**4U rackmount server case with a lockable mesh door**

**Who needs it, and why**
- Small firms and system builders who put standard computer parts into shared racks. They want an empty case whose switches and ports strangers can't reach.
- Volume: 3,000 a year.

**What it must fit**
- 19 inch rack, EIA-310, 4U: front 482.6 x 177 mm, slots 465.1 mm across and 101.6 mm apart, under 450 mm wide behind them. It rides on a shelf or on slide rails with M4 screws.
- ATX to SSI-EEB motherboards on 6.35 mm standoffs; port aperture 158.75 x 44.45 mm in sheet of 0.94 to 1.32 mm.
- Eight card slots at 20.32 mm; cards 312 mm long.
- ATX supply, 150 x 86 mm, 140 to 180 mm deep.
- Two 360 mm radiators; processor coolers 115 mm high; two 3.5 inch and four 2.5 inch drives.

**Targets**
- At most 660 mm behind the rack's face and 50 mm ahead of it.
- At most 15 kg empty; carries 15 kg of parts.
- The full case may hang from its handles, with a jerk that doubles its weight.
- The door opens at least 80 degrees, reaches at most 150 mm into the aisle, stays within the case's own height and bears 50 N on its edge when open. Shut, it doesn't rattle.
- The top opens with at most four screws.
- Cards of 1 kg stay seated in transport, in at least six slots.
- As sold, it carries off 250 W at an air rise of 15 K with one fan stopped.
- Power, reset, status lamps and USB sit behind the door.
- All metal that can be touched is earthed through the supply.

**Where it works**
- Indoors, dry, 10 to 35 °C.

**Maker**
- An enclosure firm with laser, punching, folding, presses, welding, machining, painting and assembly. Its regular suppliers do extrusion, castings, plastics, rubber, turned parts, plating, electronics and hardware.

---

**What the rack and the standards leave me**

The rack fixes the front at 482.6 x 177 and leaves under 450 behind it. I make the body 430 wide and 600 deep. The 2 mm ears lie on its sides, so it is 434 at its widest behind the posts.

The port shield wants sheet of 0.94 to 1.32, which rules out 1.5 for the panel that holds it. Sheet of 1.0 would fit, but has only 58% of the bending stiffness of 1.2 (the cube of 1/1.2). I use 1.2 galvanised steel for all the large sheet pieces. Zinc also lets me leave the inside bare, and bare metal is what ties the motherboard and the case to the supply's earth.

I expect 12.8 kg empty. With 15 kg of parts, hung from two handles and doubled by a jerk, each handle sees 27.8 x 9.81 x 2 / 2 = 273 N.

**A box that opens upward**

Floor, sides and top rims are one folded piece. The rims step in by 1.6, so that the cover's 1.2 skirts lie flush with the sides and keep 0.4 of play.

Four screws at the corners would meet the target, but would hold the 573 mm skirts only at their ends. Instead, four pegs in the skirts drop through notches in the rims and slide 12 forward into slots. Two screws then keep the cover from sliding back.

**The rear and the cards**

A card bracket's tab reaches 10.6 behind its face. With the slots in the outermost wall, the tabs would stand outside the case. I set the slot panel 18.8 in from the rear face, so that tabs and screws lie under the cover. The rear wall's top rim is only 8 wide, and cards go straight down past it.

The motherboard could stand on the floor itself, but the standoffs' 4 mm threads would come 2.8 out through the 1.2 sheet, below the 4U envelope. A riveted deck with its top at 9.6 leaves 7.2 under it for threads and collars.

The supply stands on its edge at the right, on two ribs of the floor. Two 80 mm fans fit between it and the slots.

**Fans, radiators and the front panel**

Two cross walls each have seats for three 120 mm fans or a 360 mm radiator. The middle one can be screwed in at three places 13.5 apart. At the rearmost, a 312 card still ends 77 behind it, enough for a radiator of 27 and fans of 25.

Switches, lamps and ports go in a column behind the door's left edge. That leaves 399 between the panel board and the tips of the right ear's screws for the front radiator. Its fan holes lie 18 right of centre, so its wider tank must go to the left.

**Drives over the board, holders over the cards**

A folded bridge crosses the case at 156.8. Two 3.5 inch or three 2.5 inch drives hang from its right-hand part. Five 2.5 inch drives go on trays on the left wall and the floor.

At the left, the bridge carries seven card holders. A fixed padded bar would suit one card height only. Each holder is an arm on a common 3 mm rod, wedged down by a slider that a thumb screw clamps. The slider travels 32 on a 7.5 degree ramp, which swings the arm about 17 degrees. The eighth slot, by the side wall, gets no holder, because the bridge's seat is there.

**A door that doesn't fill the aisle**

A side-hinged door would swing about 410 into the aisle, against 150 allowed. Hinged at the bottom, it reaches 127, and its weight holds it open. It turns on two shoulder screws in 6 mm steel blocks, since the frame is only 7 wide beside the door. Wave washers brake it.

At 85 degrees a tail on each side flange meets a 4 mm pin. The face then lies 1.6 above the frame's sill, and the knob ends 11.6 above the case's underside. With 50 N on the middle of the edge, each pin takes 50 x 136 / 12.3 / 2 = 276 N, or 22 MPa in shear.

The mesh is triangles, 36% open in the middle (12.6 of every 34.7 mm²) and smaller toward the sides and lower corners.

A bought cam lock shuts it. The cam climbs a 15 degree lip, which draws the door up to 1.9 in and squeezes two rubber bumpers by 0.6.

**How 3,000 a year are made**

The large sheets are turret punched and folded, with most forms on one side of the sheet and reliefs at the corners. Small pieces justify progressive dies: 24,000 slot covers, 15,000 trays, 6,000 ears, 6,000 bridge seats, and the strike. The lock's cam is laser cut. The pivot blocks are sawn from flat bar, drilled, tapped and reamed.

Handles are cast in A356 in a gravity die. The 21,000 holder arms and as many sliders are moulded in ABS with draft, and only the arm's bore needs a side core. The arms' rubber pads are pressed and glued on. Outer pieces are powder coated, with threads and earthing faces masked.

I buy the lock, fans, switches, lamps, USB sockets, leads, screws, rivets, pegs, standoffs, pins, washers and bumpers.

**Going together**

1. Lower the middle wall between the rims askew, turn it square and screw it in. Rivet in the deck.
2. Join slot panel, slot covers and fans to the rear wall, and fix that in the body.
3. Fit strike, bumpers, panel board and sockets to the front wall, and rivet it to the floor.
4. Put lock and pivot blocks on the door, lay it in the frame, screw the handles to the ears, and fix frame and ears to the body. Connect the door's earth lead.
5. Add trays, leads, bridge seats and the bridge with its holders. Slide on the cover.

**Against the brief**

*Size and mass.* Rack, motherboard, slot and supply interfaces are met, and each side has six M4 threads for slide rails. The case is 598 deep behind the rack's face, of 660 allowed, and reaches 43 ahead of it, of 50: met. Mass is estimated at 12.8 kg, to be confirmed on the scales.

*Loads.* The handle's bar sees about 54 MPa and the ear about 43 MPa under 273 N. A356 yields at about 80 even as cast, and DC01 at 140: met by calculation. The floor is a wide sheet of 1.2, so its sag under 15 kg of parts is to be tested.

*Door.* It opens 85 degrees, where 80 are asked, and reaches 127 of the 150: met. With all 50 N at one corner, a pin bends under 552 N x 1.3 mm / 6.28 mm³ = 114 MPa, against about 235 at yield, so the pins are safe. But each block hangs on one screw and can turn by its 0.2 of clearance before its foot meets the frame. The door then sinks nearly 1 degree, and the play of 0.3 at the pivots, 12.3 from the pins, can add 1.4. At the knob that makes 117 x sin 2.4° = 4.9. A door stopped at 90 degrees would have only 2 under the knob and could miss the limit on height. At 85 it has 11.6, which leaves over 6 for the bending of the sheets. The load itself is to be tested, above all at a corner, where nearly all of it goes to one side. So is rattle, and with it the bumpers' push, because that bends the 2 mm cam across its square hole.

*Top.* Two screws, where four are allowed: met.

*Cards.* Seven slots take cards 312 long. In the eighth, tall parts of a long card can meet the drives on the left wall, so it misses the length unless those trays come out. That wall's drives must move to the bridge when the 3.5 inch ones leave it (see Coolers). Seven slots have holders, but their grip in transport is to be tested. They hold cards from 107 high, so low-profile cards get no help. Half-length cards need the bridge one place back, and then the right 3.5 inch drive has no room, so it must leave the bridge (see Coolers).

*Coolers.* The bridge is 139 above the board and its drive dimples 138, which leaves about 130 over a processor that stands 8 high. Under a hung 3.5 inch drive only about 104 remain, so the 115 is missed there. The 3.5 inch drives must take one floor tray's place and stand on edge right of the board, where their room beside the supply's leads has to be worked out; 2.5 inch drives hung in their stead leave 130 - 15 = 115, with nothing to spare, so the 8 taken for the processor must be checked on real boards.

*Drives and radiators.* Two 3.5 inch and five 2.5 inch drives: met as drawn; off the bridge, the 3.5 inch ones are met only once their room is worked out (see Coolers). As delivered, though, the right 3.5 inch drive has room for its plugs only with a 140 deep supply. For 160 or 180 the bridge moves one place, 50 forward. Two radiators: met, if the front one's ends stand at most 26 past its fans at the left and 13 at the right.

*Air.* At 35 °C, where air weighs 1.146 kg/m³, 250 W at 15 K need 250 / (1.146 x 1005 x 15) = 14.5 l/s. I estimate 14.5 l/s with one fan stopped, in the empty case; to be tested. That leaves nothing for parts in the air's way, so the target is missed as drawn. Each fan needs a flap that shuts when it stops; its place, its hinge and the air that it costs have to be worked out, and the test needs those parts in place. The door has no air seal.

*Front controls.* All lie behind the locked door, as the target asks. But strangers can still press power and reset: a 1.5 mm wire passes the 2.8 triangles of the mesh, and the buttons stand 22 behind them. That misses the need, so the door must be left plain in front of both buttons, and far enough around them that a slanted wire can't reach them either.

*Earth.* Each coated piece is masked where it is fastened to the next, and the door has its own lead. The lock is earthed through its nut, and paint there could cut it off. So the door is masked under that nut, and the lock is bought with a bare thread and with bare metal where the knob turns in the barrel. The earth of every piece is to be tested. Four changes asked for here aren't in the model that follows yet, and each holds up its release: the new places of the 3.5 inch drives and of the left wall's drives, the fans' flaps, and the plain sheet before the buttons.

design.py (build123d, millimetres) builds the pieces and their assembly, and ends with product, the parts list, where each made piece names the folder of its shop programs. Its other words: bodies: what moves as one, the first standing still; joins: how the copies of a body hold; joints: a tree, each at 0 in the pose drawn; after: joints that move first; holds_by: the pair that keeps a setting, or hand, or load; lifts_off: kept on by its weight, or free to be pulled out; flexible: thin and springy; stops: copies that meet at the end of a range; loops: pins that close a linkage; cables: drawn only; order: each copy with the way it comes from, and how far; show: about six seconds of the product at work; set: formed after fitting; comes_out: pulls right out; along: threaded on before the wire is fixed; in_place: wound, tied or threaded where it sits; carries: the load of its use; yearly: how many are made in a year; spec: the ratings, loads, sizes and flows of such a product; turn: leaves its place by turning; tools: tool points with their payload. Part 1 of 2:

FILE: design.py
"""4U rackmount server case with a lockable mesh door, empty as it is sold.

The large sheet pieces are drawn about the case's datum: the middle of the lower front edge.
"""
from math import asin, cos, degrees, radians, sin, sqrt, tan

from build123d import *


# Sheet
T, R = 1.2, 1.2                         # thickness and inside bend radius
BEND = T + R
M3_CLEAR, M4_CLEAR = 3.4, 4.5
COLLAR = {3: 1.1, 4: 1.3}               # height of a tapped collar
FAN_CLEAR = 5.2
SINK_M3, SINK_M4, SINK_FAN = (5, M3_CLEAR), (7, M4_CLEAR), (6.6, FAN_CLEAR)     # head, hole; small-head screws
RIVET_D, RIVET_SET, SINK_RIVET = 3.2, 5, (6, 3.3, 120)      # ISO 15978; its length once set, and head, hole, cone
CLINCH_M3 = 4.2                         # shank of a self-clinching standoff, whose flush head is left off
SIDES = (-1, 1)

# Body and cover
WIDTH, HEIGHT, DEPTH, FRAME_DEPTH = 430, 177, 600, 24
COVER_GAP = 0.5                         # to the frame, and to the rear wall
OUTER, INNER, REAR = WIDTH / 2, WIDTH / 2 - T, DEPTH - T - COVER_GAP
RIM_TOP, RIM_EDGE, STEP, STEP_Z, STEP_ANGLE = HEIGHT - T, 203, 1.6, 156.5, 15
RIM_OUTER, RIM_INNER, RIM_HOLE_Z = OUTER - STEP, INNER - STEP, 168.7
SKIRT_Z, COVER_SCREW_Y = 163, 147
PEG_D, PEG_HOLE, PEG_KNURL, PEG_LENGTH, PEG_Y = 3, 3.5, 3.65, 6, (116, 474)
SLOT_WIDTH, NOTCH_LENGTH, NOTCH_X, COVER_SLIDE = 3.8, 10, 207, 12
RAIL_Y, MID = (116, 141, 261, 331, 430, 476), HEIGHT / 2       # M4 for slide rails
WALL_FLANGE, WALL_FLANGE_Z, FRONT_RIM = 14, (4, 156), 12
FRONT_RIVET_X, FRONT_RIVET_Y = (-180, -60, 60, 180), FRAME_DEPTH + 8        # through the floor
TIE_AT, TIE_STRAP, TIE = (-198, 130), (18, 4, 3.2), (10.6, 12, 2.5, 1)      # lanced strap and tie for the leads

# Ears: EIA-310, 4U
PANEL, RACK_HOLES, RACK_PITCH, RACK_SLOT = 482.6, 465.1, 101.6, (10, 7)
EAR_T, EAR_R, EAR_CORNER, EAR_LEG, EAR_TAIL, EAR_NOTCH = 2, 1.6, 4, 54, 145, (12, 50)
FRAME_SCREW, WALL_SCREW, SIDE_SCREW = (15.5, 61), (33, 61), (48, 35)       # y, and z from the middle

# Handles: their feet clear M6 rack screws with cup washers of 16
HANDLE_X, HANDLE_SCREW_X, HANDLE_WIDTH, HANDLE_DEPTH, HANDLE_BAR = 221, 222.3, 10.5, 41, 10
HANDLE_FOOT, HANDLE_NOSE, HANDLE_GAP, HANDLE_ROUND, HANDLE_EDGE = 148, 120, 110, 9, 2
HANDLE_SCREWS, HANDLE_TAP, DRAFT = 132, 8, 1

# Frame and door
WINDOW_X, WINDOW_Z = 208, (14.5, 161.5)
STRIKE_LENGTH, STRIKE_Z, STRIKE_SLOPE = 90, (152.5, 173), 15
DOOR_GAP, DOOR_DEPTH = 0.9, 15
DOOR_X, DOOR_Z = WINDOW_X - DOOR_GAP, (WINDOW_Z[0] + DOOR_GAP, WINDOW_Z[1] - DOOR_GAP)
PIVOT_Y, PIVOT_Z, PIVOT_D, PIVOT_SHOULDER, PIVOT_THREAD = 9, 24.5, 5, 2.5, 5
WAVE_WASHER = (10, 5.3, 0.5)            # DIN 137 M5, one each side of the door's flange, as a brake
BLOCK, BLOCK_AT = (20, 38, 6), (BEND + 0.2, T + 0.2)        # pivot block, and y and z of its corner
DOOR_SWING, STOP_PIN, STOP_RADIUS, STOP_ANGLE, DOOR_TAIL = 85, (4, 8), 12.5, 45, 14.3       # ISO 2338, placed from the pivot
STOP_BORE = STOP_PIN[0] - 0.02          # reamed for a press fit
BUMPER, BUMPER_X = (12, 9.6), 60        # the locked door sinks 0.6 into them
EARTH_DOOR_X, EARTH_WALL, EARTH_STUD, LUG = 150, (70, 22), 8, (7, 0.8, 14)      # the door's earth lead
EARTH_ANGLE, EARTH_BOW = 60, (106, 12, 46)      # the wall's lug points up, and the lead's slack arches over the open door's flange
MESH_PITCH, MESH_ROW, MESH_ROWS, MESH_X, MESH_FOOT = 9, 7.7, 18, 200, 167
MESH_SIZES, MESH_FADE = (2.8, 3.5, 4.2, 4.8, 5.4), 15
SHIELD_ROWS, SHIELD_X = 7, 63           # the plain trapezoid round the lock

# Lock: cam lock for a 19 x 16 double-D hole
LOCK_Z, LOCK_D, LOCK_FLATS, LOCK_BORE, LOCK_PLAY = 141, 19, 16, 12, 0.2
BEZEL_D, BEZEL_T, KNOB_D, KNOB_HEIGHT, WINGS = 23, 3, 16, 13.5, (38, 5)
CAM_Y, CAM_T, CAM_WIDTH, CAM_REACH = 17, 2, 14, 18.5
SPINDLE, CAM_HOLE, CAM_WASHER = 7, 7.2, (12, 1)

# Fan walls: seats for three 120 mm fans or a 360 mm radiator; the middle one is screwed in at any of three places
FAN120, FAN120_HOLES, CELL, CELL_PITCH, CELLS = 120, 105, 13.5, 15.5, (7, 60)
GRILLE, GRILLE_PITCH, FRONT_GRILLE, REAR_GRILLE = 5, 6.2, (18, 64), (12, 39)        # shield and finger guard: holes across, and radius
FRONT_FANS, MIDDLE_FANS = (18, MID), (9, 96)
MIDDLE_Y, MIDDLE_Z, MIDDLE_SHIFT, MIDDLE_PLACES = 163, (32, 160), 13.5, 3
MIDDLE_SCREW_Y, MIDDLE_SCREW_Z, MIDDLE_TABS = 155, (64, 146), (48, 154)
MIDDLE_PLAY, MIDDLE_SKEW = 0.15, 22     # it passes between the rims askew, and is then turned square
FOOT_WIDTH, FOOT_LENGTH, FOOT_SCREWS = 138, 17, 107

REAR_RIM, PANEL_Y = 8, 579.5

# Motherboard: ATX and SSI-EEB; holes are given from hole A, to the right and to the front
HOLE_A, BOARD_T, STANDOFF = (-176, PANEL_Y - 12.2), 1.6, 6.35
ATX_HOLES = [(0, 0), (124.46, 0), (281.94, 22.86)] + [(x, y) for y in (154.94, 227.33) for x in (0, 124.46, 281.94)]
EEB_HOLES = [(x, 312.42) for x in (0, 82, 124.46, 217, 281.94)] + [(x, 270) for x in (145, 181, 225, 263)]
SPARE_HOLES, EXTRA_STANDOFF = [(78.74, 0), (78.74, 154.94), (58.42, 154.94), (124.46, 250), (281.94, 250)], (245, 290)
DECK_Z, DECK_X, DECK_Y, DECK_FOOT = 9.6, (-184, 113), (242, PANEL_Y - 3), 11.5
DECK_SLOPE, DECK_RIVET_Y = DECK_Z - 2 * T, (266, 409, 552)
BOARD_Z = DECK_Z + STANDOFF + BOARD_T

# Rear: ATX port aperture, PCI slots and brackets, ATX supply on its edge, two 80 mm fans
PANEL_RIGHT, PANEL_SPLIT, SHELF_Z, LEDGE_LIP = 121.5, -45, 67, 12.5
PANEL_SCREW_X, PANEL_SIDE_Z, RELIEF = (-190, -105, -20, 95), 20, 1.5
CARD_SEAT, CARD_TAB = 3.4, 104.9        # PCIe: a seated card's fingers over the board, and its tab over their ends
LEDGE_Z = BOARD_Z + CARD_SEAT + CARD_TAB
PORTS, PORTS_X, PORTS_Z = (158.75, 44.45), HOLE_A[0] + 131.98, BOARD_Z - 3.81
SLOT_PITCH, SLOTS, LAST_SLOT, SLOT_OPENING = 20.32, 8, -58, (14, 96)
SLOT_X = [LAST_SLOT - SLOT_PITCH * i for i in range(SLOTS)]
BRACKET, BRACKET_T, BRACKET_TIP, BRACKET_TAB = (18.42, 120), 0.8, (10.2, 7.3, 1.5), (21.6, 11.4)
# PCI: a bracket's notch is 4.42 wide and 5.08 behind its face; the M3 screw stands off its middle, so that the collar clears the ledge's bend
BRACKET_SCREW = (9.2, 5.5)
PANEL_R = 1                             # inside bend radius of the slot panel
BRACKET_VENT, BRACKET_VENTS, BRACKET_PITCH, BRACKET_RIB = (3, 10), 7, 13, (92, 1.5, 0.8)
KEEPER, KEEPER_Z = (18, 4, 2.8), 12       # lanced strap that takes a bracket's tip
SUPPLY_AT = (123.5, 5.5)                # corner of its face, 86 x 150
SUPPLY_HOLES = [(80, 6), (80, 144), (16, 6), (6, 120)]      # 6-32
SUPPLY_WINDOW = [(5, 11), (80, 11), (80, 139), (13, 139), (13, 113), (5, 113)]
SUPPLY_RIB, SUPPLY_RIB_X, SUPPLY_RIB_Y = (100, 4, SUPPLY_AT[1] - T), (145, 190), 520
FAN, FAN_T, FAN_HOLES, FAN_X, FAN_Z, FAN_HUB = 80, 25, 71.5, (-1, 80), 110, 32
VENT, VENT_PITCH, VENTS, VENTS_AT = 4.5, 6, (24, 4), (-126, 151)
REAR_RIVET_Y, REAR_RIVET_Z, SILL_Z = 591, (15, 80, 145), 9

# Bridge: card holders at the left, drives (SFF-8301 and SFF-8201 bottom holes) at the right; its seats go in any two neighbouring rim holes
BRIDGE_Y, BRIDGE_Z, BRIDGE_X, BRIDGE_WIDTH, BRIDGE_TOP, BRIDGE_LIP = 353, 156.8, 202, 96, 170, 7
BRIDGE_PITCH, BRIDGE_PLACES, BRIDGE_SCREW = 50, 5, (197, 30)
SEAT_X, SEAT_LENGTH, SEAT_TOP = 192, 74, 173
DRIVES_X, DRIVE35, DRIVE25, DRIVE_HOLE, DIMPLE = 77.5, (95.25, 76.2, 44.45), (61.72, 76.6), 3.8, (6.5, T)
DRIVE35_PITCH = 124.25
HOLDER_X = [x + 7.7 for x in SLOT_X[:-1]]       # over the cards
HOLDER_WINDOW, HOLDER_Y, THUMB_Y, HOLDER_TRAVEL, GUIDE = (15, 20), 328, 377, 32, (36, 2, 1)
ROD_D, ROD_X, ROD_CHAMFER, ROD_HOOK = 3, (-185, -37), 0.4, (3, 12, 4.5)
ROD_Z = BRIDGE_Z - ROD_HOOK[2] + T + ROD_D / 2 + 0.05       # it lies in its hooks

# Card holders: parked, they lie level and pass cards 126 high; they hold cards from 107 up
ARM_LENGTH, ARM_WIDTH, ARM_HUB, ARM_WALL, SHOE = 76, 14.4, 8.6, 2, 16
ARM_BORE = (ROD_D + 0.1, ROD_D + 0.4)       # tapered, for its core
RAIL_GAP, RAIL_DEPTH, RAMP_ANGLE, RAMP_END, RAMP_SLOT = 10.6, 7.5, 7.5, 50, (9, 3.4)
PAD_RADIUS, PAD_HEIGHT, PAD_WIDTH, PAD_GROOVE = 8.5, 5.8, 10.4, (1.4, 5, 2.5)       # groove: floor, mouth, depth
SLIDER, NUT_ROOF, NOSE_RADIUS, TEE, TEE_NECK, TEE_LEAN = (10, 9, 5.2), 1.4, 1.5, (8, 2.4), 3, 16
NOSE = Vector(NOSE_RADIUS - SLIDER[1] / 2, NOSE_RADIUS - SLIDER[2])
NOSE_TO_TEE, NOSE_TO_RAMP = Vector(0, -1).rotate(Axis.Z, -TEE_LEAN), NOSE_RADIUS + 0.1 + ARM_WALL / 2
RAMP_AT = NOSE + NOSE_TO_TEE * NOSE_TO_RAMP + (THUMB_Y - HOLDER_Y, BRIDGE_Z - ROD_Z)        # where the parked slider has it, from the rod

# Trays for 2.5 inch drives, whose plugs point away from the thumb screw; the wall trays lift off their hooks under a bridge seat
TRAY_T, TRAY, TRAY_POST, TRAY_SCREW, TRAY_TAB, TRAY_TONGUE = 1, (70, 86), 5, 54, (22, 59), (44, 54)
TRAY_HOOK, TRAY_HOOK_AT, TRAY_LIFT = (10, 10, 2.7), (14, 53), 6
WALL_TRAY_Y, WALL_TRAY_Z, FLOOR_TRAY_X, FLOOR_TRAY_Y = (265, 432), 90, (12, 148), 103
FIFTH_TRAY = (172, 330)                 # on the floor, ahead of the supply

# Front panel: a column behind the door, left of the tank of a radiator 397 long
IO_X, IO_Z, IO_BOARD, IO_POST = -199, 131, (22, 80), 12
IO_HOLES = [(0, 36), (0, -8), (0, -36)]
BUTTON_Y, BUTTON_D, BUTTON_STROKE, HEADERS_AT = (23, 8), 9, 0.3, [(0, 15.5), (7.3, -22)]
LAMPS = [(-7 * s, -8) for s in SIDES] + [(7 * i, -2) for i in (-1, 0, 1)]       # the power lamp shines through the mesh
USB2_Y, USB_A, USB_C = -22, (8, 15.5), (10, 4.5)
USB3_Z, USBC_Z, USB_SCREWS = 74, 37.5, 28


def on(origin, normal, x_dir=None):
    """A place on a face, with z along its normal."""
    return Plane(origin, x_dir or ((0, 1, 0) if normal[0] else (1, 0, 0)), normal).location


def behind(places, depth):
    """The same places on a face that lies deeper and looks the other way."""
    return [p * Pos(0, 0, -depth) * Rot(180, 0, 0) for p in places]


def polar(radius, angle):
    return Vector(radius, 0).rotate(Axis.Z, angle)


def on_sides(x, points):
    return [on((s * x, y, z), (s, 0, 0)) for s in SIDES for y, z in points]


UP, DOWN, FRONT, BACK = (0, 0, 1), (0, 0, -1), (0, -1, 0), (0, 1, 0)
BELOW, ABOVE = (Align.CENTER, Align.CENTER, Align.MAX), (Align.CENTER, Align.CENTER, Align.MIN)

# Where the fasteners and forms sit
EARS = [Pos(s * OUTER, 0, MID) * Rot(0, 90 - 90 * s, 0) for s in SIDES]
FRAME_SCREWS, WALL_SCREWS, SIDE_SCREWS = (
    on_sides(OUTER + EAR_T, [(y, MID + s * z) for s in SIDES]) for y, z in (FRAME_SCREW, WALL_SCREW, SIDE_SCREW))
EAR_SINKS = [on((EAR_T, y, s * z), (1, 0, 0)) for y, z in (FRAME_SCREW, WALL_SCREW, SIDE_SCREW) for s in SIDES]
EAR_HANDLE_SINKS = [on((HANDLE_SCREW_X - OUTER, EAR_T, s * HANDLE_SCREWS / 2), BACK) for s in SIDES]
BLOCK_SCREWS, FRAME_SCREWS = FRAME_SCREWS[::2], FRAME_SCREWS[1::2]      # the lower ones go on into the pivot blocks
BLOCKS = [on((x, *BLOCK_AT), (1, 0, 0)) for x in (-INNER, INNER - BLOCK[2])]
BLOCK_TAPS = [(y - BLOCK_AT[0], z - BLOCK_AT[1]) for y, z in ((PIVOT_Y, PIVOT_Z), (FRAME_SCREW[0], MID - FRAME_SCREW[1]))]
PIVOTS = on_sides(INNER - BLOCK[2], [(PIVOT_Y, PIVOT_Z)])
INNER_WASHERS, OUTER_WASHERS = (on_sides(x, [(PIVOT_Y, PIVOT_Z)]) for x in (DOOR_X - T - WAVE_WASHER[2], DOOR_X))
STOP_AT = polar(STOP_RADIUS, STOP_ANGLE) + (PIVOT_Y, PIVOT_Z)
STOP_PINS = on_sides(INNER - BLOCK[2] - PIVOT_SHOULDER, [(STOP_AT.X, STOP_AT.Y)])
BUMPERS = [on((s * BUMPER_X, FRAME_DEPTH, DOOR_Z[1] - T / 2), BACK) for s in SIDES]
DOOR_STUD = on((EARTH_DOOR_X, PIVOT_Y, DOOR_Z[0]), UP, (-1, 0, 0))
LUGS = [DOOR_STUD * Pos(0, 0, T), on((EARTH_WALL[0], FRAME_DEPTH, EARTH_WALL[1]), FRONT) * Rot(0, 0, EARTH_ANGLE)]
PEGS = on_sides(OUTER, [(y, RIM_HOLE_Z) for y in PEG_Y])
COVER_SCREWS = on_sides(OUTER, [(COVER_SCREW_Y, RIM_HOLE_Z)])
MIDDLE_SCREWS = on_sides(OUTER, [(MIDDLE_SCREW_Y, z) for z in MIDDLE_SCREW_Z]) + [
    on((MIDDLE_FANS[0] + s * FOOT_SCREWS / 2, MIDDLE_Y - FOOT_LENGTH + 6, 0), DOWN) for s in SIDES]
SEAT_SCREWS = on_sides(RIM_OUTER, [(BRIDGE_Y + s * BRIDGE_PITCH / 2, RIM_HOLE_Z) for s in SIDES])
BRIDGE_SCREWS = [on((a * BRIDGE_SCREW[0], BRIDGE_Y + b * BRIDGE_SCREW[1], BRIDGE_Z + T), UP) for a in SIDES for b in SIDES]
REAR_RIVETS = on_sides(OUTER, [(REAR_RIVET_Y, z) for z in REAR_RIVET_Z])
PANEL_SCREWS = [on((x, REAR_RIVET_Y, 0), DOWN) for x in PANEL_SCREW_X] + [REAR_RIVETS.pop(1)]       # the left middle one takes the slot panel too
FRONT_RIVETS = [on((x, FRONT_RIVET_Y, 0), DOWN) for x in FRONT_RIVET_X]
DECK_RIVETS = [on((x + s * (DECK_SLOPE + DECK_FOOT / 2), y, 0), DOWN) for s, x in zip(SIDES, DECK_X) for y in DECK_RIVET_Y]
STRIKE_RIVETS = [on((s * STRIKE_LENGTH / 3, FRAME_DEPTH - T, STRIKE_Z[1] - 4.8), FRONT) for s in SIDES]
FANS = [on((x, REAR - T, FAN_Z), FRONT) for x in FAN_X]
FAN_SCREWS = [on((x + a * FAN_HOLES / 2, REAR, FAN_Z + b * FAN_HOLES / 2), BACK) for x in FAN_X for a in SIDES for b in SIDES]
SLOT_SCREWS = [on((x + BRACKET_SCREW[0], PANEL_Y + BRACKET_SCREW[1], LEDGE_Z + BRACKET_T), UP) for x in SLOT_X]
STANDOFFS, BOARD_HOLES = ([on((HOLE_A[0] + x, HOLE_A[1] - y, DECK_Z), UP) for x, y in holes]
                          for holes in (ATX_HOLES + [EXTRA_STANDOFF], EEB_HOLES + SPARE_HOLES))
TRAYS = [on((-INNER, y, WALL_TRAY_Z), (1, 0, 0)) for y in WALL_TRAY_Y] + [on((x, FLOOR_TRAY_Y, T), UP, FRONT) for x in FLOOR_TRAY_X]
TRAYS.append(on((*FIFTH_TRAY, T), UP))
TRAY_POSTS = [p * Pos(0, TRAY_SCREW, -T) for p in TRAYS]
IO = on((IO_X, FRAME_DEPTH, IO_Z), FRONT)
IO_POSTS = behind([IO * Pos(x, y) for x, y in IO_HOLES], 0)
IO_PLACE = IO * Pos(0, 0, -IO_POST - BOARD_T)
USB_PORTS = [on((IO_X, FRAME_DEPTH, z), FRONT, UP) for z in (USB3_Z, USBC_Z)]
USB_SINKS = [p * Pos(s * USB_SCREWS / 2, 0) for p in USB_PORTS for s in SIDES]
LOCK = on((0, 0, LOCK_Z), FRONT)

HANDLE_TAPS = [on((HANDLE_SCREW_X - HANDLE_X, 0, s * HANDLE_SCREWS / 2), BACK) for s in SIDES]
BODY_SINKS = [Pos(0, i * MIDDLE_SHIFT) * p for i in range(MIDDLE_PLACES) for p in MIDDLE_SCREWS] + PANEL_SCREWS + on_sides(
    RIM_OUTER, [(BRIDGE_Y + BRIDGE_PITCH * (i - 2.5), RIM_HOLE_Z) for i in range(BRIDGE_PLACES)])
BODY_RIVETS = REAR_RIVETS + DECK_RIVETS + FRONT_RIVETS
BODY_TAPS_M4 = behind(on_sides(OUTER, [(y, MID) for y in RAIL_Y]), T) + behind(SIDE_SCREWS, EAR_T + T)
BODY_TAPS_M3 = behind(COVER_SCREWS, STEP + T)
BODY_HOOKS = [p * Pos(s * TRAY_HOOK_AT[0], -TRAY_HOOK_AT[1]) for p in TRAYS for s in SIDES]
BODY_RIBS = [on((x, SUPPLY_RIB_Y, T), UP, BACK) for x in SUPPLY_RIB_X]
BODY_STRAPS = [on((*TIE_AT, T), UP, BACK)]
FRAME_TAPS, FRONT_TAPS = behind(FRAME_SCREWS, EAR_T + T), behind(WALL_SCREWS, EAR_T + 2 * T)
MIDDLE_TAPS = behind(MIDDLE_SCREWS[:4], 2 * T + MIDDLE_PLAY) + behind(MIDDLE_SCREWS[4:], 2 * T)
EARTH_TAPS, DECK_TAPS = behind(LUGS[1:], T), behind(STANDOFFS + BOARD_HOLES, T)
PANEL_TAPS = behind(PANEL_SCREWS, 3 * T) + behind(SLOT_SCREWS, BRACKET_T + T)
PANEL_KEEPERS = [on((x, PANEL_Y, KEEPER_Z), FRONT) for x in SLOT_X]
SEATS = [Pos(s * RIM_INNER, BRIDGE_Y, BRIDGE_Z) * Rot(0, 0, 90 - 90 * s) for s in SIDES]
SEAT_TAPS = [SEATS[1].inverse() * p for p in behind(SEAT_SCREWS[2:] + BRIDGE_SCREWS[2:], 2 * T)]
DRIVE35_X = [DRIVES_X + a * DRIVE35_PITCH / 2 + b * DRIVE35[0] / 2 for a in SIDES for b in SIDES]

DRIVE25_X = [DRIVE35_X[0] + DRIVE25[0], DRIVES_X - DRIVE25[0] / 2, DRIVES_X + DRIVE25[0] / 2, DRIVE35_X[3] - DRIVE25[0]]
DIMPLES = [on((x, BRIDGE_Y + s * DRIVE35[1] / 2, BRIDGE_Z), DOWN) for x in DRIVE35_X[::3] + DRIVE25_X[::3] for s in SIDES] + [
    on((x, BRIDGE_Y + DRIVE35[1] / 2 - DRIVE35[2], BRIDGE_Z), DOWN) for x in DRIVE35_X]
TWIN_PITCH = DRIVE35_X[1] - DRIVE25_X[1]        # two holes this close share one long dimple
TWIN_DIMPLE = (TWIN_PITCH + DIMPLE[0], *DIMPLE)
TWINS = [on(((DRIVE35_X[i] + DRIVE25_X[i]) / 2, BRIDGE_Y + s * DRIVE35[1] / 2, BRIDGE_Z), DOWN) for i in (1, 2) for s in SIDES]
TWIN_HOLES = [p * Pos(s * TWIN_PITCH / 2, 0) for p in TWINS for s in SIDES]

GUIDES = [on((x + s * (SLIDER[0] / 2 + 2.2), THUMB_Y - HOLDER_TRAVEL / 2, BRIDGE_Z), DOWN, BACK) for x in HOLDER_X for s in SIDES]
ROD_HOOKS = [on((HOLDER_X[0] + SLOT_PITCH * (0.5 - i), HOLDER_Y, BRIDGE_Z), DOWN, ((-1) ** i, 0, 0)) * Pos(0, 0.3) for i in range(SLOTS)]
ROD_STOP, ROD_STOPS = (3, T), [on((ROD_X[1] + 2.9, HOLDER_Y, BRIDGE_Z), DOWN)]
ROD_SCREWS = [on((ROD_X[0] - 3.2, HOLDER_Y, BRIDGE_Z), DOWN)]       # its head shuts the rod in
BRIDGE_TAPS = behind(ROD_SCREWS, T)
BRACKET_RIBS = [on((s * 5.5, -BRACKET_T, -BRACKET[1] / 2 + 2), FRONT, UP) for s in SIDES]


# Sheet-metal features. Each works on the part that is being built, at places on the face that it rises from.

def folded(plane, points, start, end, t=T, r=R):
    """Sheet whose middle follows the points in the plane, from start to end along the plane's normal."""
    corners = [Vector(p) for p in points]
    last = corners[0]
    with BuildPart() as sheet:
        with BuildSketch(plane.offset(start)):
            with BuildLine():
                for before, corner, after in zip(corners, corners[1:], corners[2:]):
                    into, out = (corner - before).normalized(), (after - corner).normalized()
                    setback = (r + t / 2) * tan(radians(into.get_angle(out)) / 2)
                    Line(last, corner - into * setback)
                    last = corner + out * setback
                    TangentArc(corner - into * setback, last, tangent=into)
                Line(last, corners[-1])
            trace(line_width=t)
        extrude(amount=end - start, dir=plane.z_dir)
    return sheet.part


def block(x, y, z, mode=Mode.ADD):
    """A box between the limits in x, y and z."""
    with Locations((sum(x) / 2, sum(y) / 2, sum(z) / 2)):
        Box(*[abs(v[1] - v[0]) for v in (x, y, z)], mode=mode)


def holes(places, d, t=T):
    with Locations(*places):
        Cylinder(d / 2, t, align=BELOW, mode=Mode.SUBTRACT)


def sunk_head(head, shank, cone=90, mode=Mode.ADD):
    Cone(shank / 2, head / 2, (head - shank) / 2 / tan(radians(cone / 2)), align=BELOW, mode=mode)


def countersinks(places, head, hole, cone=90, t=T):
    holes(places, hole, t)
    with Locations(*places):
        sunk_head(head, hole, cone, Mode.SUBTRACT)


def tapped_collars(places, d):
    with Locations(*places):
        Cylinder((d + T) / 2, COLLAR[d], align=ABOVE)
    holes([p * Pos(0, 0, COLLAR[d]) for p in places], d, COLLAR[d] + T)


def embosses(places, length, width, height, t=T):
    """A rib or, if it is as long as wide, a dimple; the sizes are those of its flat top."""
    with BuildPart() as form:
        with BuildSketch():
            SlotOverall(length + 2 * height, width + 2 * height) if length > width else Circle(width / 2 + height)
        extrude(amount=height, taper=45)
    with Locations(*places):
        add(form.part)
    with Locations(*[p * Pos(0, 0, -t) for p in places]):
        add(form.part, mode=Mode.SUBTRACT)


def lanced(places, size, plane, points, width):
    """Cuts an opening of that size, and stands in it the strip that comes out of it."""
    strip = folded(plane, points, -width / 2, width / 2, r=0.1)
    with Locations(*places):
        Box(*size, T, align=BELOW, mode=Mode.SUBTRACT)
        add(strip)


def hooks(places, width, length, height):
    root, top = -length / 2, height - T / 2
    tip = length / 2 - height * (sqrt(2) - 1)
    lanced(places, (width, length), Plane.YZ, [(root - T, -T / 2), (root, -T / 2), (root + height, top), (tip, top)], width)


def straps(places, length, width, height):
    half = [(length / 2 + T, -T / 2), (length / 2, -T / 2), (length / 2 - height, height - T / 2)]
    lanced(places, (length, width), Plane.XZ, [(-x, z) for x, z in half] + half[::-1], width)


def mirrored(points):
    """A section from its right half, which is given from the middle outward."""
    return [(-x, y) for x, y in reversed(points)] + points


def grille(size, pitch, count, radius):
    """The rims of a field of square holes, less those that lie beyond the radius."""
    return [p * Wire.make_rect(size, size) for p in GridLocations(pitch, pitch, count, count).local_locations if p.position.length < radius]


def fan_seats(at, y, field):
    """Three grilles with the holes of 120 mm fans, in a wall whose front face is at y."""
    screws = [p * Wire.make_circle(FAN_CLEAR / 2) for p in GridLocations(FAN120_HOLES, FAN120_HOLES, 2, 2).local_locations]
    seat = Solid.extrude(Face(Wire.make_rect(FAN120, FAN120), field + screws), (0, 0, -T))
    with Locations(on((at[0], y, at[1]), FRONT)), GridLocations(FAN120, 0, 3, 1):
        Box(FAN120, FAN120, T, align=BELOW, mode=Mode.SUBTRACT)
        add(seat)


def end_wall(face, way, rim):
    """A pan that closes the body: its outside is at y = face, and its four flanges point that way."""
    web, tip, top_tip = face + way * T / 2, face + way * (WALL_FLANGE - T / 2 + 0.1), face + way * rim
    with BuildPart() as wall:
        add(folded(Plane.YZ, [(tip, 1.5 * T), (web, 1.5 * T), (web, RIM_TOP - T / 2), (top_tip, RIM_TOP - T / 2)], 0.5 - RIM_EDGE, RIM_EDGE - 0.5))
        add(folded(Plane.XY, mirrored([(INNER - T / 2, web), (INNER - T / 2, tip + (way + 1) * T)]), *WALL_FLANGE_Z))
        block((BEND - INNER, INNER - BEND), (face, face + way * T), (T + BEND, RIM_TOP - BEND))
    return wall.part


# Made pieces

def make_body():
    side, rim = OUTER - T / 2, RIM_OUTER - T / 2
    section = mirrored([(side, T / 2), (side, STEP_Z), (rim, STEP_Z + STEP / tan(radians(STEP_ANGLE))),
                        (rim, RIM_TOP - T / 2), (RIM_EDGE, RIM_TOP - T / 2)])
    with BuildPart() as body:
        add(folded(Plane.XZ, section, -REAR, -FRAME_DEPTH))
        for s in SIDES:
            block((s * RIM_EDGE, s * OUTER), (REAR - BEND, REAR), (RIM_TOP - 2 * BEND, HEIGHT), Mode.SUBTRACT)      # clears the cover's rear bend
            for y in PEG_Y:     # L slots for the cover's pegs
                x, drop, low = (s * NOTCH_X, s * OUTER), y + COVER_SLIDE, RIM_HOLE_Z - SLOT_WIDTH / 2
                block(x, (drop - NOTCH_LENGTH / 2, drop + NOTCH_LENGTH / 2), (low, HEIGHT), Mode.SUBTRACT)
                block(x, (y - PEG_D, drop), (low, low + SLOT_WIDTH), Mode.SUBTRACT)
        holes(behind(WALL_SCREWS, EAR_T + T), M4_CLEAR)
        holes([p * Pos(0, 0, T) for p in TRAY_POSTS], CLINCH_M3)
        countersinks(BODY_SINKS, *SINK_M3)
        countersinks(BODY_RIVETS, *SINK_RIVET)
        tapped_collars(BODY_TAPS_M4, 4)
        tapped_collars(BODY_TAPS_M3, 3)
        hooks(BODY_HOOKS, *TRAY_HOOK)
        straps(BODY_STRAPS, *TIE_STRAP)
        embosses(BODY_RIBS, *SUPPLY_RIB)
    return body.part


def make_cover():
    top, front = HEIGHT - T / 2, FRAME_DEPTH + COVER_GAP
    with BuildPart() as cover:
        add(folded(Plane.XZ, mirrored([(OUTER - T / 2, top), (OUTER - T / 2, SKIRT_Z)]), BEND - DEPTH, -front))
        add(folded(Plane.YZ, [(front, top), (DEPTH - T / 2, top), (DEPTH - T / 2, SKIRT_Z)], BEND - OUTER, OUTER - BEND))
        holes(PEGS, PEG_HOLE)
        countersinks(COVER_SCREWS, *SINK_M3)
    return cover.part


def make_frame():
    with BuildPart() as frame:
        add(folded(Plane.YZ, [(FRAME_DEPTH, T / 2), (T / 2, T / 2), (T / 2, HEIGHT - T / 2), (FRAME_DEPTH, HEIGHT - T / 2)], BEND - OUTER, OUTER - BEND))
        add(folded(Plane.XY, mirrored([(OUTER - T / 2, T / 2), (OUTER - T / 2, FRAME_DEPTH)]), BEND, HEIGHT - BEND))
        block((-WINDOW_X, WINDOW_X), (0, T), WINDOW_Z, Mode.SUBTRACT)
        holes(behind(BLOCK_SCREWS, EAR_T + T), M4_CLEAR)
        tapped_collars(FRAME_TAPS, 4)
    return frame.part


def make_pivot_block():
    """Takes the door's shoulder screw and stop pin. An ear screw clamps it, and its foot on the frame keeps it from turning"""
    with BuildPart() as pivot:
        Box(*BLOCK, align=Align.MIN)
        with Locations(*BLOCK_TAPS):
            Hole(2)
        with Locations(STOP_AT - BLOCK_AT):
            Hole(STOP_BORE / 2)
    return pivot.part


def make_strike():
    """The cam's tip climbs the back of its sloping lip, and so draws the door 1.9 in, onto the bumpers"""
    back, head, slope = FRAME_DEPTH - T / 2, WINDOW_Z[1], radians(STRIKE_SLOPE)
    lip = [(CAM_Y - T / 2 / cos(slope) + (z - LOCK_Z - CAM_REACH) * tan(slope), z) for z in (STRIKE_Z[0], head)]
    with BuildPart() as strike:
        add(folded(Plane.YZ, [*lip, (back, head), (back, STRIKE_Z[1])], -STRIKE_LENGTH / 2, STRIKE_LENGTH / 2))
        countersinks(STRIKE_RIVETS, *SINK_RIVET)
    return strike.part


def mesh():
    """The door's triangles as (x, z, side, 1 if it points up or -1); they shrink toward the sides and lower corners."""
    top, cells = (sum(DOOR_Z) + MESH_ROWS * MESH_ROW) / 2, []
    for row in range(MESH_ROWS):
        for i in range(-50, 51):
            x, point = i * MESH_PITCH / 2, (-1) ** (i + row)
            z = top - MESH_ROW * (row + 0.5 + point / 6)
            inside = min(MESH_FOOT + (MESH_ROWS - 1 - row) * MESH_PITCH / 2 - abs(x), 3 * (MESH_X - abs(x)))
            if inside >= 0 and (row >= SHIELD_ROWS or abs(x) >= SHIELD_X - row * MESH_PITCH / 2):
                cells.append((x, z, MESH_SIZES[min(int(inside / MESH_FADE), len(MESH_SIZES) - 1)], point))
    return cells


def triangle(side, point):
    height = point * side * sqrt(3) / 2
    return [(-side / 2, -height / 3), (side / 2, -height / 3), (0, 2 * height / 3)]


def double_d(play=0):
    with BuildSketch() as shape:
        Circle((LOCK_D + play) / 2)
        Rectangle(LOCK_FLATS + play, 2 * LOCK_D, mode=Mode.INTERSECT)
    return shape.sketch


def door_tail():
    """A lug below the pivot, whose edge meets the stop pin and holds the open door 1.6 over the frame's sill"""
    edge, free = STOP_ANGLE - DOOR_SWING - degrees(asin(STOP_PIN[0] / 2 / STOP_RADIUS)), DOOR_DEPTH - PIVOT_Y
    root, tip = polar(free / cos(radians(edge)), edge), polar(DOOR_TAIL, edge)
    with BuildSketch() as tail:
        with Locations((PIVOT_Y, PIVOT_Z)):
            Polygon((free, 0), (-PIVOT_D, 0), (-PIVOT_D, -DOOR_TAIL + 1), (PIVOT_D, -DOOR_TAIL + 1), tip, root, align=None)
    return tail.sketch


def make_door():
    low, high, flat_x = DOOR_Z[0] + T / 2, DOOR_Z[1] - T / 2, DOOR_X - BEND
    flat_z = (DOOR_Z[0] + BEND, DOOR_Z[1] - BEND)
    border = Wire.make_polygon([(-flat_x, flat_z[0]), (flat_x, flat_z[0]), (flat_x, flat_z[1]), (-flat_x, flat_z[1])])
    openings = [Wire.make_polygon([(x + u, z + v) for u, v in triangle(side, point)]) for x, z, side, point in mesh()]
    with BuildPart() as door:
        add(folded(Plane.YZ, [(DOOR_DEPTH, low), (T / 2, low), (T / 2, high), (DOOR_DEPTH, high)], -flat_x, flat_x))
        add(folded(Plane.XY, mirrored([(DOOR_X - T / 2, T / 2), (DOOR_X - T / 2, DOOR_DEPTH)]), *flat_z))
        with BuildSketch(Plane.YZ.offset(-DOOR_X), Plane.YZ.offset(DOOR_X - T)):
            add(door_tail())
        extrude(amount=T)
        holes(OUTER_WASHERS, PIVOT_D + 0.3)
        holes(LUGS[:1], 3)
        block((-flat_x, flat_x), (0, T), flat_z, Mode.SUBTRACT)
        extrude(Plane.XZ * Face(border, openings + [(Pos(0, LOCK_Z) * double_d(LOCK_PLAY)).wire()]), T, BACK)
    return door.part


def make_cam():
    with BuildPart() as cam:
        with BuildSketch():
            with Locations((0, -CAM_WIDTH / 2)):
                SlotOverall(CAM_REACH + CAM_WIDTH / 2, CAM_WIDTH, rotation=90, align=(Align.MIN, Align.CENTER))
            Rectangle(CAM_HOLE, CAM_HOLE, mode=Mode.SUBTRACT)
        extrude(amount=CAM_T)
    return cam.part


def make_ear():
    reach, middle = PANEL / 2 - OUTER, EAR_T / 2
    with BuildPart() as ear:
        add(folded(Plane.XY, [(reach, middle), (middle, middle), (middle, EAR_LEG)], -MID, MID, EAR_T, EAR_R))
        for s in SIDES:
            block((0, EAR_T), (FRAME_DEPTH, EAR_LEG), (s * EAR_TAIL / 2, s * MID), Mode.SUBTRACT)
        block((0, EAR_T), (EAR_LEG - EAR_NOTCH[0], EAR_LEG), (-EAR_NOTCH[1] / 2, EAR_NOTCH[1] / 2), Mode.SUBTRACT)
        fillet(ear.edges().filter_by(Axis.Y).group_by(Axis.X)[-1], EAR_CORNER)
        fillet([e for e in ear.edges().filter_by(Axis.X) if e.center().Y > FRAME_DEPTH - 1], EAR_T)
        with BuildSketch(Plane.XZ):
            with Locations((RACK_HOLES / 2 - OUTER, 0)), GridLocations(0, RACK_PITCH, 1, 2):
                SlotOverall(*RACK_SLOT)
        extrude(amount=-EAR_T, mode=Mode.SUBTRACT)
        countersinks(EAR_SINKS + EAR_HANDLE_SINKS, *SINK_M4, t=EAR_T)
    return ear.part


def bow(foot, nose, depth, radius):
    """A trapezoid in the handle's side view, with its nose rounded; it begins 1 behind the feet."""
    with BuildSketch() as side:
        Polygon((1, -foot / 2), (1, foot / 2), (-depth, nose / 2), (-depth, -nose / 2), align=None)
        fillet(side.vertices().group_by(Axis.X)[0], radius)
    return side.sketch


def make_handle():
    narrow = HANDLE_WIDTH / 2 - HANDLE_DEPTH * tan(radians(DRAFT))
    with BuildPart() as handle:
        with BuildSketch(Plane.YZ):
            add(bow(HANDLE_FOOT, HANDLE_NOSE, HANDLE_DEPTH, HANDLE_ROUND))
            add(bow(HANDLE_GAP, HANDLE_GAP - 8, HANDLE_DEPTH - HANDLE_BAR, 4), mode=Mode.SUBTRACT)
        extrude(amount=HANDLE_WIDTH, both=True, taper=2 * DRAFT)
        with BuildSketch():     # it narrows from the feet to the nose
            Polygon((HANDLE_WIDTH / 2, 0), (-HANDLE_WIDTH / 2, 0), (-narrow, -HANDLE_DEPTH - 1), (narrow, -HANDLE_DEPTH - 1), align=None)
        extrude(amount=HANDLE_FOOT, both=True, mode=Mode.INTERSECT)
        fillet([e for e in handle.edges() if e.center().Y < -1 and abs(e.center().X) > narrow - 0.1], HANDLE_EDGE)
        holes(HANDLE_TAPS, 4, HANDLE_TAP)
    return handle.part


def make_front_wall():
    with BuildPart() as wall:
        add(end_wall(FRAME_DEPTH, 1, FRONT_RIM))
        with BuildSketch(Plane.XZ.offset(-FRAME_DEPTH)):
            with Locations((IO_X, IO_Z + USB2_Y), (IO_X, USB3_Z)):
                Rectangle(*USB_A)
            with Locations((IO_X, USBC_Z)):
                SlotOverall(*USB_C, rotation=90)
        extrude(amount=-T, mode=Mode.SUBTRACT)
        holes([IO * Pos(0, y) for y in BUTTON_Y], BUTTON_D + 1)
        holes([IO * Pos(*p) for p in LAMPS], M3_CLEAR)
        holes(behind(IO_POSTS, 0), CLINCH_M3)
        holes(behind(STRIKE_RIVETS + FRONT_RIVETS, 2 * T), SINK_RIVET[1])
        countersinks(USB_SINKS, *SINK_M3)
        tapped_collars(FRONT_TAPS, 4)
        tapped_collars(EARTH_TAPS, 3)
        fan_seats(FRONT_FANS, FRAME_DEPTH, grille(GRILLE, GRILLE_PITCH, *FRONT_GRILLE))
    return wall.part

def make_middle_wall():
    web, tip, side = MIDDLE_Y - T / 2, MIDDLE_Y - WALL_FLANGE, INNER - MIDDLE_PLAY - T / 2
    flat_x = side + T / 2 - BEND
    low, high = MIDDLE_Z[0] + T / 2, MIDDLE_Z[1] - T / 2
    foot = [MIDDLE_FANS[0] + s * FOOT_WIDTH / 2 for s in SIDES]
    with BuildPart() as wall:
        add(folded(Plane.YZ, [(tip, high), (web, high), (web, MIDDLE_Z[0] + BEND + T / 2)], -flat_x, flat_x))
        add(folded(Plane.YZ, [(web, MID), (web, 1.5 * T), (MIDDLE_Y - FOOT_LENGTH, 1.5 * T)], *foot))
        for span in ((BEND - flat_x, foot[0] - 5), (foot[1] + 5, flat_x - BEND)):       # cables pass under these lips
            add(folded(Plane.YZ, [(web, MID), (web, low), (tip + 4, low)], *span))
        # The side flanges are split so that they pass the rail collars
        for span in ((MIDDLE_TABS[0], MID - 4), (MID + 4, MIDDLE_TABS[1])):
            add(folded(Plane.XY, mirrored([(side, web), (side, tip)]), *span))
        tapped_collars(MIDDLE_TAPS, 3)
        fan_seats(MIDDLE_FANS, MIDDLE_Y - T, grille(CELL, CELL_PITCH, *CELLS))
    return wall.part

def make_rear_wall():
    left, right, root = SLOT_X[-1] - 8, PANEL_RIGHT - 3, PANEL_SPLIT + R
    low, high, cheek = SHELF_Z - 2, LEDGE_Z - 2, PANEL_SPLIT - T / 2
    field = [Face(rim) for rim in grille(GRILLE, GRILLE_PITCH, *REAR_GRILLE)]
    with BuildPart() as wall:
        add(end_wall(REAR, -1, REAR_RIM))
        holes(behind(REAR_RIVETS, 2 * T), SINK_RIVET[1])
        holes(behind(PANEL_SCREWS, 2 * T), M3_CLEAR)
        countersinks(FAN_SCREWS, *SINK_FAN)
        with BuildSketch(Plane.XZ.offset(-REAR)):
            Polygon((left, SILL_Z), (right, SILL_Z), (right, low), (root, low), (root, high - RELIEF),
                    (root + T, high - RELIEF), (root + T, high), (left, high), align=None)
            with Locations(SUPPLY_AT):
                Polygon(*SUPPLY_WINDOW, align=None)
                with Locations(*SUPPLY_HOLES):
                    Circle(2)
            with Locations(*[(x, FAN_Z) for x in FAN_X]):
                add(field)
            with Locations(VENTS_AT), GridLocations(VENT_PITCH, VENT_PITCH, *VENTS):
                Rectangle(VENT, VENT)
        extrude(amount=T, mode=Mode.SUBTRACT)
        # A cheek, folded in from the window, closes the recess between shelf and ledge
        add(folded(Plane.XY, [(root + T, REAR - T / 2), (cheek, REAR - T / 2), (cheek, PANEL_Y + T + 0.2)], low, high - RELIEF))
    return wall.part


def make_slot_panel():
    """The recessed part of the rear, with the card slots and the port aperture; its foot and left flange are screwed to the body."""
    web, back, side, bend = PANEL_Y + T / 2, REAR - T, 1.5 * T - INNER, T + PANEL_R
    left, right = T + bend - INNER, PANEL_RIGHT - bend
    ledge, shelf, foot = LEDGE_Z - T / 2, SHELF_Z - T / 2, 2.5 * T
    with BuildPart() as panel:
        add(folded(Plane.YZ, [(back - R, foot), (web, foot), (web, SHELF_Z - bend - T / 2)], left, right, r=PANEL_R))
        add(folded(Plane.YZ, [(web, PANEL_SIDE_Z), (web, ledge), (back - T / 2, ledge), (back - T / 2, LEDGE_Z + LEDGE_LIP)], left, PANEL_SPLIT, r=PANEL_R))
        add(folded(Plane.YZ, [(web, PANEL_SIDE_Z), (web, shelf), (back, shelf)], PANEL_SPLIT + RELIEF, right, r=PANEL_R))
        add(folded(Plane.XY, [(0, web), (PANEL_RIGHT - T / 2, web), (PANEL_RIGHT - T / 2, back)], 2 * T + bend, SHELF_Z - bend, r=PANEL_R))
        add(folded(Plane.XY, [(PANEL_SPLIT, web), (side, web), (side, back - R)], PANEL_SIDE_Z, LEDGE_Z - bend, r=PANEL_R))
        block((0.4 - INNER, left), (PANEL_Y, PANEL_Y + T), (2 * T + bend, PANEL_SIDE_Z - RELIEF))       # closes the corner below that flange
        with BuildSketch(Plane.XZ.offset(-PANEL_Y)):
            with Locations((PORTS_X, PORTS_Z)):
                Rectangle(*PORTS, align=Align.MIN)
            with Locations(*[(x, LEDGE_Z - 9 - SLOT_OPENING[1] / 2) for x in SLOT_X]):
                Rectangle(*SLOT_OPENING)
        extrude(amount=-T, mode=Mode.SUBTRACT)
        tapped_collars(PANEL_TAPS, 3)
        straps(PANEL_KEEPERS, *KEEPER)
    return panel.part


def make_slot_cover():
    """A PCI bracket; the origin lies on the ledge's front edge, over the middle of the slot."""
    half, tip, middle = BRACKET[0] / 2, BRACKET_TIP[0] / 2, BRACKET_T / 2
    foot, neck = BRACKET_T - BRACKET[1], -4
    outline = [(tip - BRACKET_TIP[2], foot), (tip, foot + BRACKET_TIP[2]), (tip, foot + BRACKET_TIP[1]), (half, foot + BRACKET_TIP[1] + half - tip), (half, neck)]
    with BuildPart() as cover:
        with BuildSketch(Plane.XZ):
            Polygon(*[(-x, z) for x, z in outline[:-1]][::-1], *outline[:-1], (half, neck - 3), (half + 3, neck), (3 - half, neck), (-half, neck - 3), align=None)
        extrude(amount=BRACKET_T)
        add(folded(Plane.YZ, [(-middle, neck), (-middle, middle), (BRACKET_TAB[1] - BRACKET_T, middle)], 3 - half, half + 3, BRACKET_T, BRACKET_T))
        with BuildSketch():
            with Locations((BRACKET_SCREW[0], BRACKET_SCREW[1] + 3)):
                SlotCenterToCenter(6, M3_CLEAR, rotation=90)
        extrude(amount=BRACKET_T, mode=Mode.SUBTRACT)
        with BuildSketch(Plane.XZ):
            with Locations((0, BRACKET_RIBS[0].position.Z)), GridLocations(0, BRACKET_PITCH, 1, BRACKET_VENTS):
                SlotOverall(*BRACKET_VENT[::-1], rotation=90)
        extrude(amount=BRACKET_T, mode=Mode.SUBTRACT)
        embosses(BRACKET_RIBS, *BRACKET_RIB, BRACKET_T)
    return cover.part


def make_board_deck():
    top, foot, (left, right), (front, back) = DECK_Z - T / 2, 1.5 * T, DECK_X, DECK_Y
    with BuildPart() as deck:
        add(folded(Plane.XZ, [(left - DECK_SLOPE - DECK_FOOT, foot), (left - DECK_SLOPE, foot), (left, top), (right, top),
                              (right + DECK_SLOPE, foot), (right + DECK_SLOPE + DECK_FOOT, foot)], BEND + T - back, -front - BEND - T))
        add(folded(Plane.YZ, [(front + T / 2, T), (front + T / 2, top), (back - T / 2, top), (back - T / 2, T)], left + T, right - T))
        holes(behind(DECK_RIVETS, 2 * T), SINK_RIVET[1])
        tapped_collars(DECK_TAPS, 3)
    return deck.part


def make_bridge():
    half, lip = BRIDGE_WIDTH / 2 - T / 2, BRIDGE_TOP - T / 2
    section = mirrored([(half, BRIDGE_Z + T / 2), (half, lip), (half - T / 2 + BRIDGE_LIP, lip)])
    with BuildPart() as bridge:
        add(folded(Plane.YZ, [(BRIDGE_Y + y, z) for y, z in section], -BRIDGE_X, BRIDGE_X))
        with BuildSketch(Plane.XY.offset(BRIDGE_Z)):
            with Locations(*[(x, HOLDER_Y) for x in HOLDER_X]):
                Rectangle(*HOLDER_WINDOW)
            with Locations(*[(x, THUMB_Y - HOLDER_TRAVEL / 2) for x in HOLDER_X]):
                SlotCenterToCenter(HOLDER_TRAVEL, M3_CLEAR, rotation=90)
        extrude(amount=T, mode=Mode.SUBTRACT)
        holes(BRIDGE_SCREWS, M3_CLEAR)
        embosses(DIMPLES, DIMPLE[0], *DIMPLE)
        embosses(TWINS, *TWIN_DIMPLE)
        holes([p * Pos(0, 0, DIMPLE[1]) for p in DIMPLES + TWIN_HOLES], DRIVE_HOLE)
        embosses(GUIDES, *GUIDE)
        embosses(ROD_STOPS, ROD_STOP[0], *ROD_STOP)
        tapped_collars(BRIDGE_TAPS, 3)
        hooks(ROD_HOOKS, *ROD_HOOK)     # they face each other in turn, and so form the rod's bearing
    return bridge.part


def make_bridge_seat():
    with BuildPart() as seat:
        add(folded(Plane.XZ, [(SEAT_X - RIM_INNER, -T / 2), (-T / 2, -T / 2), (-T / 2, SEAT_TOP - BRIDGE_Z)], -SEAT_LENGTH / 2, SEAT_LENGTH / 2))
        tapped_collars(SEAT_TAPS, 3)
    return seat.part


def make_rod():
    with BuildPart() as rod:
        Cylinder(ROD_D / 2, ROD_X[1] - ROD_X[0], align=ABOVE)
        chamfer(rod.edges().filter_by(GeomType.CIRCLE), ROD_CHAMFER)
    return rod.part


def ramp_top():
    """The ends of the sloping face that the slider's nose runs on."""
    slope = tan(radians(RAMP_ANGLE))
    return Vector(RAMP_AT.X + RAMP_AT.Y / slope, ARM_WALL / 2), Vector(RAMP_END, RAMP_AT.Y - (RAMP_END - RAMP_AT.X) * slope + ARM_WALL / 2)


def tapered_bar(*levels):
    """A bar that runs the whole length of the arm; its section is given as (half width, z)."""
    with BuildPart() as bar:
        with BuildSketch(Plane.XZ):
            Polygon(*mirrored(list(levels)), align=None)
        extrude(amount=ARM_LENGTH + SHOE, both=True)
    return bar.part


def slider_room():
    """The hollow between the arm's rails, over the ramp."""
    (start, end), lean = ramp_top(), RAIL_DEPTH * tan(radians(DRAFT))
    with BuildPart() as room:
        with BuildSketch(Plane.YZ):
            Polygon(start, end, (end.X + 1, start.Y), align=None)
        extrude(amount=ARM_WIDTH, both=True)
        add(tapered_bar((RAIL_GAP / 2 + 0.1, -RAIL_DEPTH), (RAIL_GAP / 2 + 0.1 + 2 * lean, RAIL_DEPTH)), mode=Mode.INTERSECT)
    return room.part


def make_holder_arm():
    """Swings on the rod. The slider lies between its two rails and wedges the ramp down; the pad sits under its shoe."""
    (start, end), lean, tip = ramp_top(), RAIL_DEPTH * tan(radians(DRAFT)), ARM_LENGTH + SHOE / 2
    half, gap, wing, wall = ARM_WIDTH / 2, RAIL_GAP / 2, HOLDER_WINDOW[1] - 3, Vector(0, ARM_WALL)
    with BuildPart() as arm:
        with BuildSketch(Plane.YZ):     # rails
            Polygon((0, 0), (0, -ARM_WALL), (start.X, -RAIL_DEPTH), (end.X, -RAIL_DEPTH), (tip - 0.2, -2 * ARM_WALL), (tip, 0), align=None)
        extrude(amount=half, both=True)
        add(tapered_bar((gap + lean, -RAIL_DEPTH), (gap, 0)), mode=Mode.SUBTRACT)
        with BuildSketch(Plane.YZ):     # ramp and shoe
            Polygon((0, start.Y), (0, -start.Y), start - wall, end - wall, end, start, align=None)
            with Locations((ARM_LENGTH - 0.2, -ARM_WALL / 2)):
                Rectangle(SHOE, ARM_WALL)
        extrude(amount=gap + 0.4, both=True)
        add(slider_room(), mode=Mode.SUBTRACT)
        block((-RAMP_SLOT[1] / 2, RAMP_SLOT[1] / 2), (RAMP_SLOT[0], end.X), (-RAIL_DEPTH, start.Y), Mode.SUBTRACT)
        with BuildSketch(Plane.YZ):     # hub, and the wing that closes the window
            Circle(ARM_HUB / 2)
            Rectangle(wing, ARM_WALL)
        extrude(amount=half, both=True)
        add(tapered_bar((half - lean, -RAIL_DEPTH), (half, 0), (half - lean, RAIL_DEPTH)), mode=Mode.INTERSECT)
        Cone(*[d / 2 for d in ARM_BORE], ARM_WIDTH, rotation=(0, 90, 0), mode=Mode.SUBTRACT)
    return arm.part


def make_holder_pad():
    """A rubber segment whose groove takes a card's edge at any angle of the arm; the origin is on its axis"""
    floor, mouth, depth = PAD_GROOVE
    with BuildPart() as pad:
        with BuildSketch(Plane.XZ):
            Polygon(*mirrored([(floor / 2, depth - PAD_RADIUS), (mouth / 2, -PAD_RADIUS), (PAD_WIDTH / 2, -PAD_RADIUS), (PAD_WIDTH / 2, 0)]), align=None)
        revolve(axis=Axis.X)
        split(bisect_by=Plane.XY.offset(PAD_HEIGHT - PAD_RADIUS), keep=Keep.BOTTOM)
    return pad.part


def make_holder_slider():
    """Carries an M3 nut; its nose presses the arm's ramp down, and its tee lifts it. The origin is on the screw's axis, under the bridge."""
    width, length, height = SLIDER
    tee = NOSE + NOSE_TO_TEE * (2 * NOSE_TO_RAMP - NOSE_RADIUS + TEE[1] / 2)
    with BuildPart() as slider:
        with BuildSketch(Plane.YZ) as side:
            Rectangle(length, height, align=(Align.CENTER, Align.MAX))
            fillet(side.vertices().group_by(Axis.Y)[0], NOSE_RADIUS)
        extrude(amount=width / 2, both=True, taper=DRAFT / 2)
        with BuildSketch(Plane.YZ):
            SlotCenterPoint((NOSE + tee) / 2, tee, TEE[1])
        extrude(amount=TEE_NECK / 2, both=True)
        with Locations((0, tee.X, tee.Y)):
            Cylinder(TEE[1] / 2, TEE[0], rotation=(0, 90, 0))
        with BuildSketch(Plane.YZ.offset(-3.3)):        # pocket for the nut
            with Locations((0, -NUT_ROOF - 1.3)):
                Rectangle(5.7, 2.6)
        extrude(amount=width, taper=-DRAFT / 2, mode=Mode.SUBTRACT)
        with BuildSketch(Plane.XY.offset(-NUT_ROOF - 1)):       # slit for the screw
            with Locations((width / 2, 0)):
                SlotCenterToCenter(width, M3_CLEAR)
        extrude(amount=height, both=True, mode=Mode.SUBTRACT)
    return slider.part


def make_tray():
    """Holds a 2.5 inch drive by its bottom holes; the origin is under the drive's middle, on the wall."""
    deck = TRAY_POST - T
    riser = -TRAY[1] / 2 - 2.5 * TRAY_T
    with BuildPart() as tray:
        with BuildSketch(Plane.XY.offset(deck)) as plate:
            Rectangle(*TRAY)
            Rectangle(*TRAY_TAB, align=(Align.CENTER, Align.MIN))
            fillet(plate.vertices(), 3)
            with GridLocations(*DRIVE25, 2, 2):
                Circle(M3_CLEAR / 2, mode=Mode.SUBTRACT)
            with Locations((0, TRAY_SCREW)):
                Circle(M3_CLEAR / 2, mode=Mode.SUBTRACT)
        extrude(amount=TRAY_T)
        add(folded(Plane.YZ, [(0, deck + TRAY_T / 2), (riser + 1, deck + TRAY_T / 2), (riser - 1.2, TRAY_T / 2), (-TRAY_TONGUE[1], TRAY_T / 2)],
                   -TRAY_TONGUE[0] / 2, TRAY_TONGUE[0] / 2, TRAY_T, TRAY_T))
        nose = TRAY_HOOK_AT[0] - TRAY_HOOK[0] / 2 - 0.25        # it lies between the hooks, so that the tray can't swing
        block((-nose, nose), (-TRAY_HOOK_AT[1] - TRAY_HOOK[1] / 2, -TRAY_TONGUE[1]), (0, TRAY_T))
    return tray.part
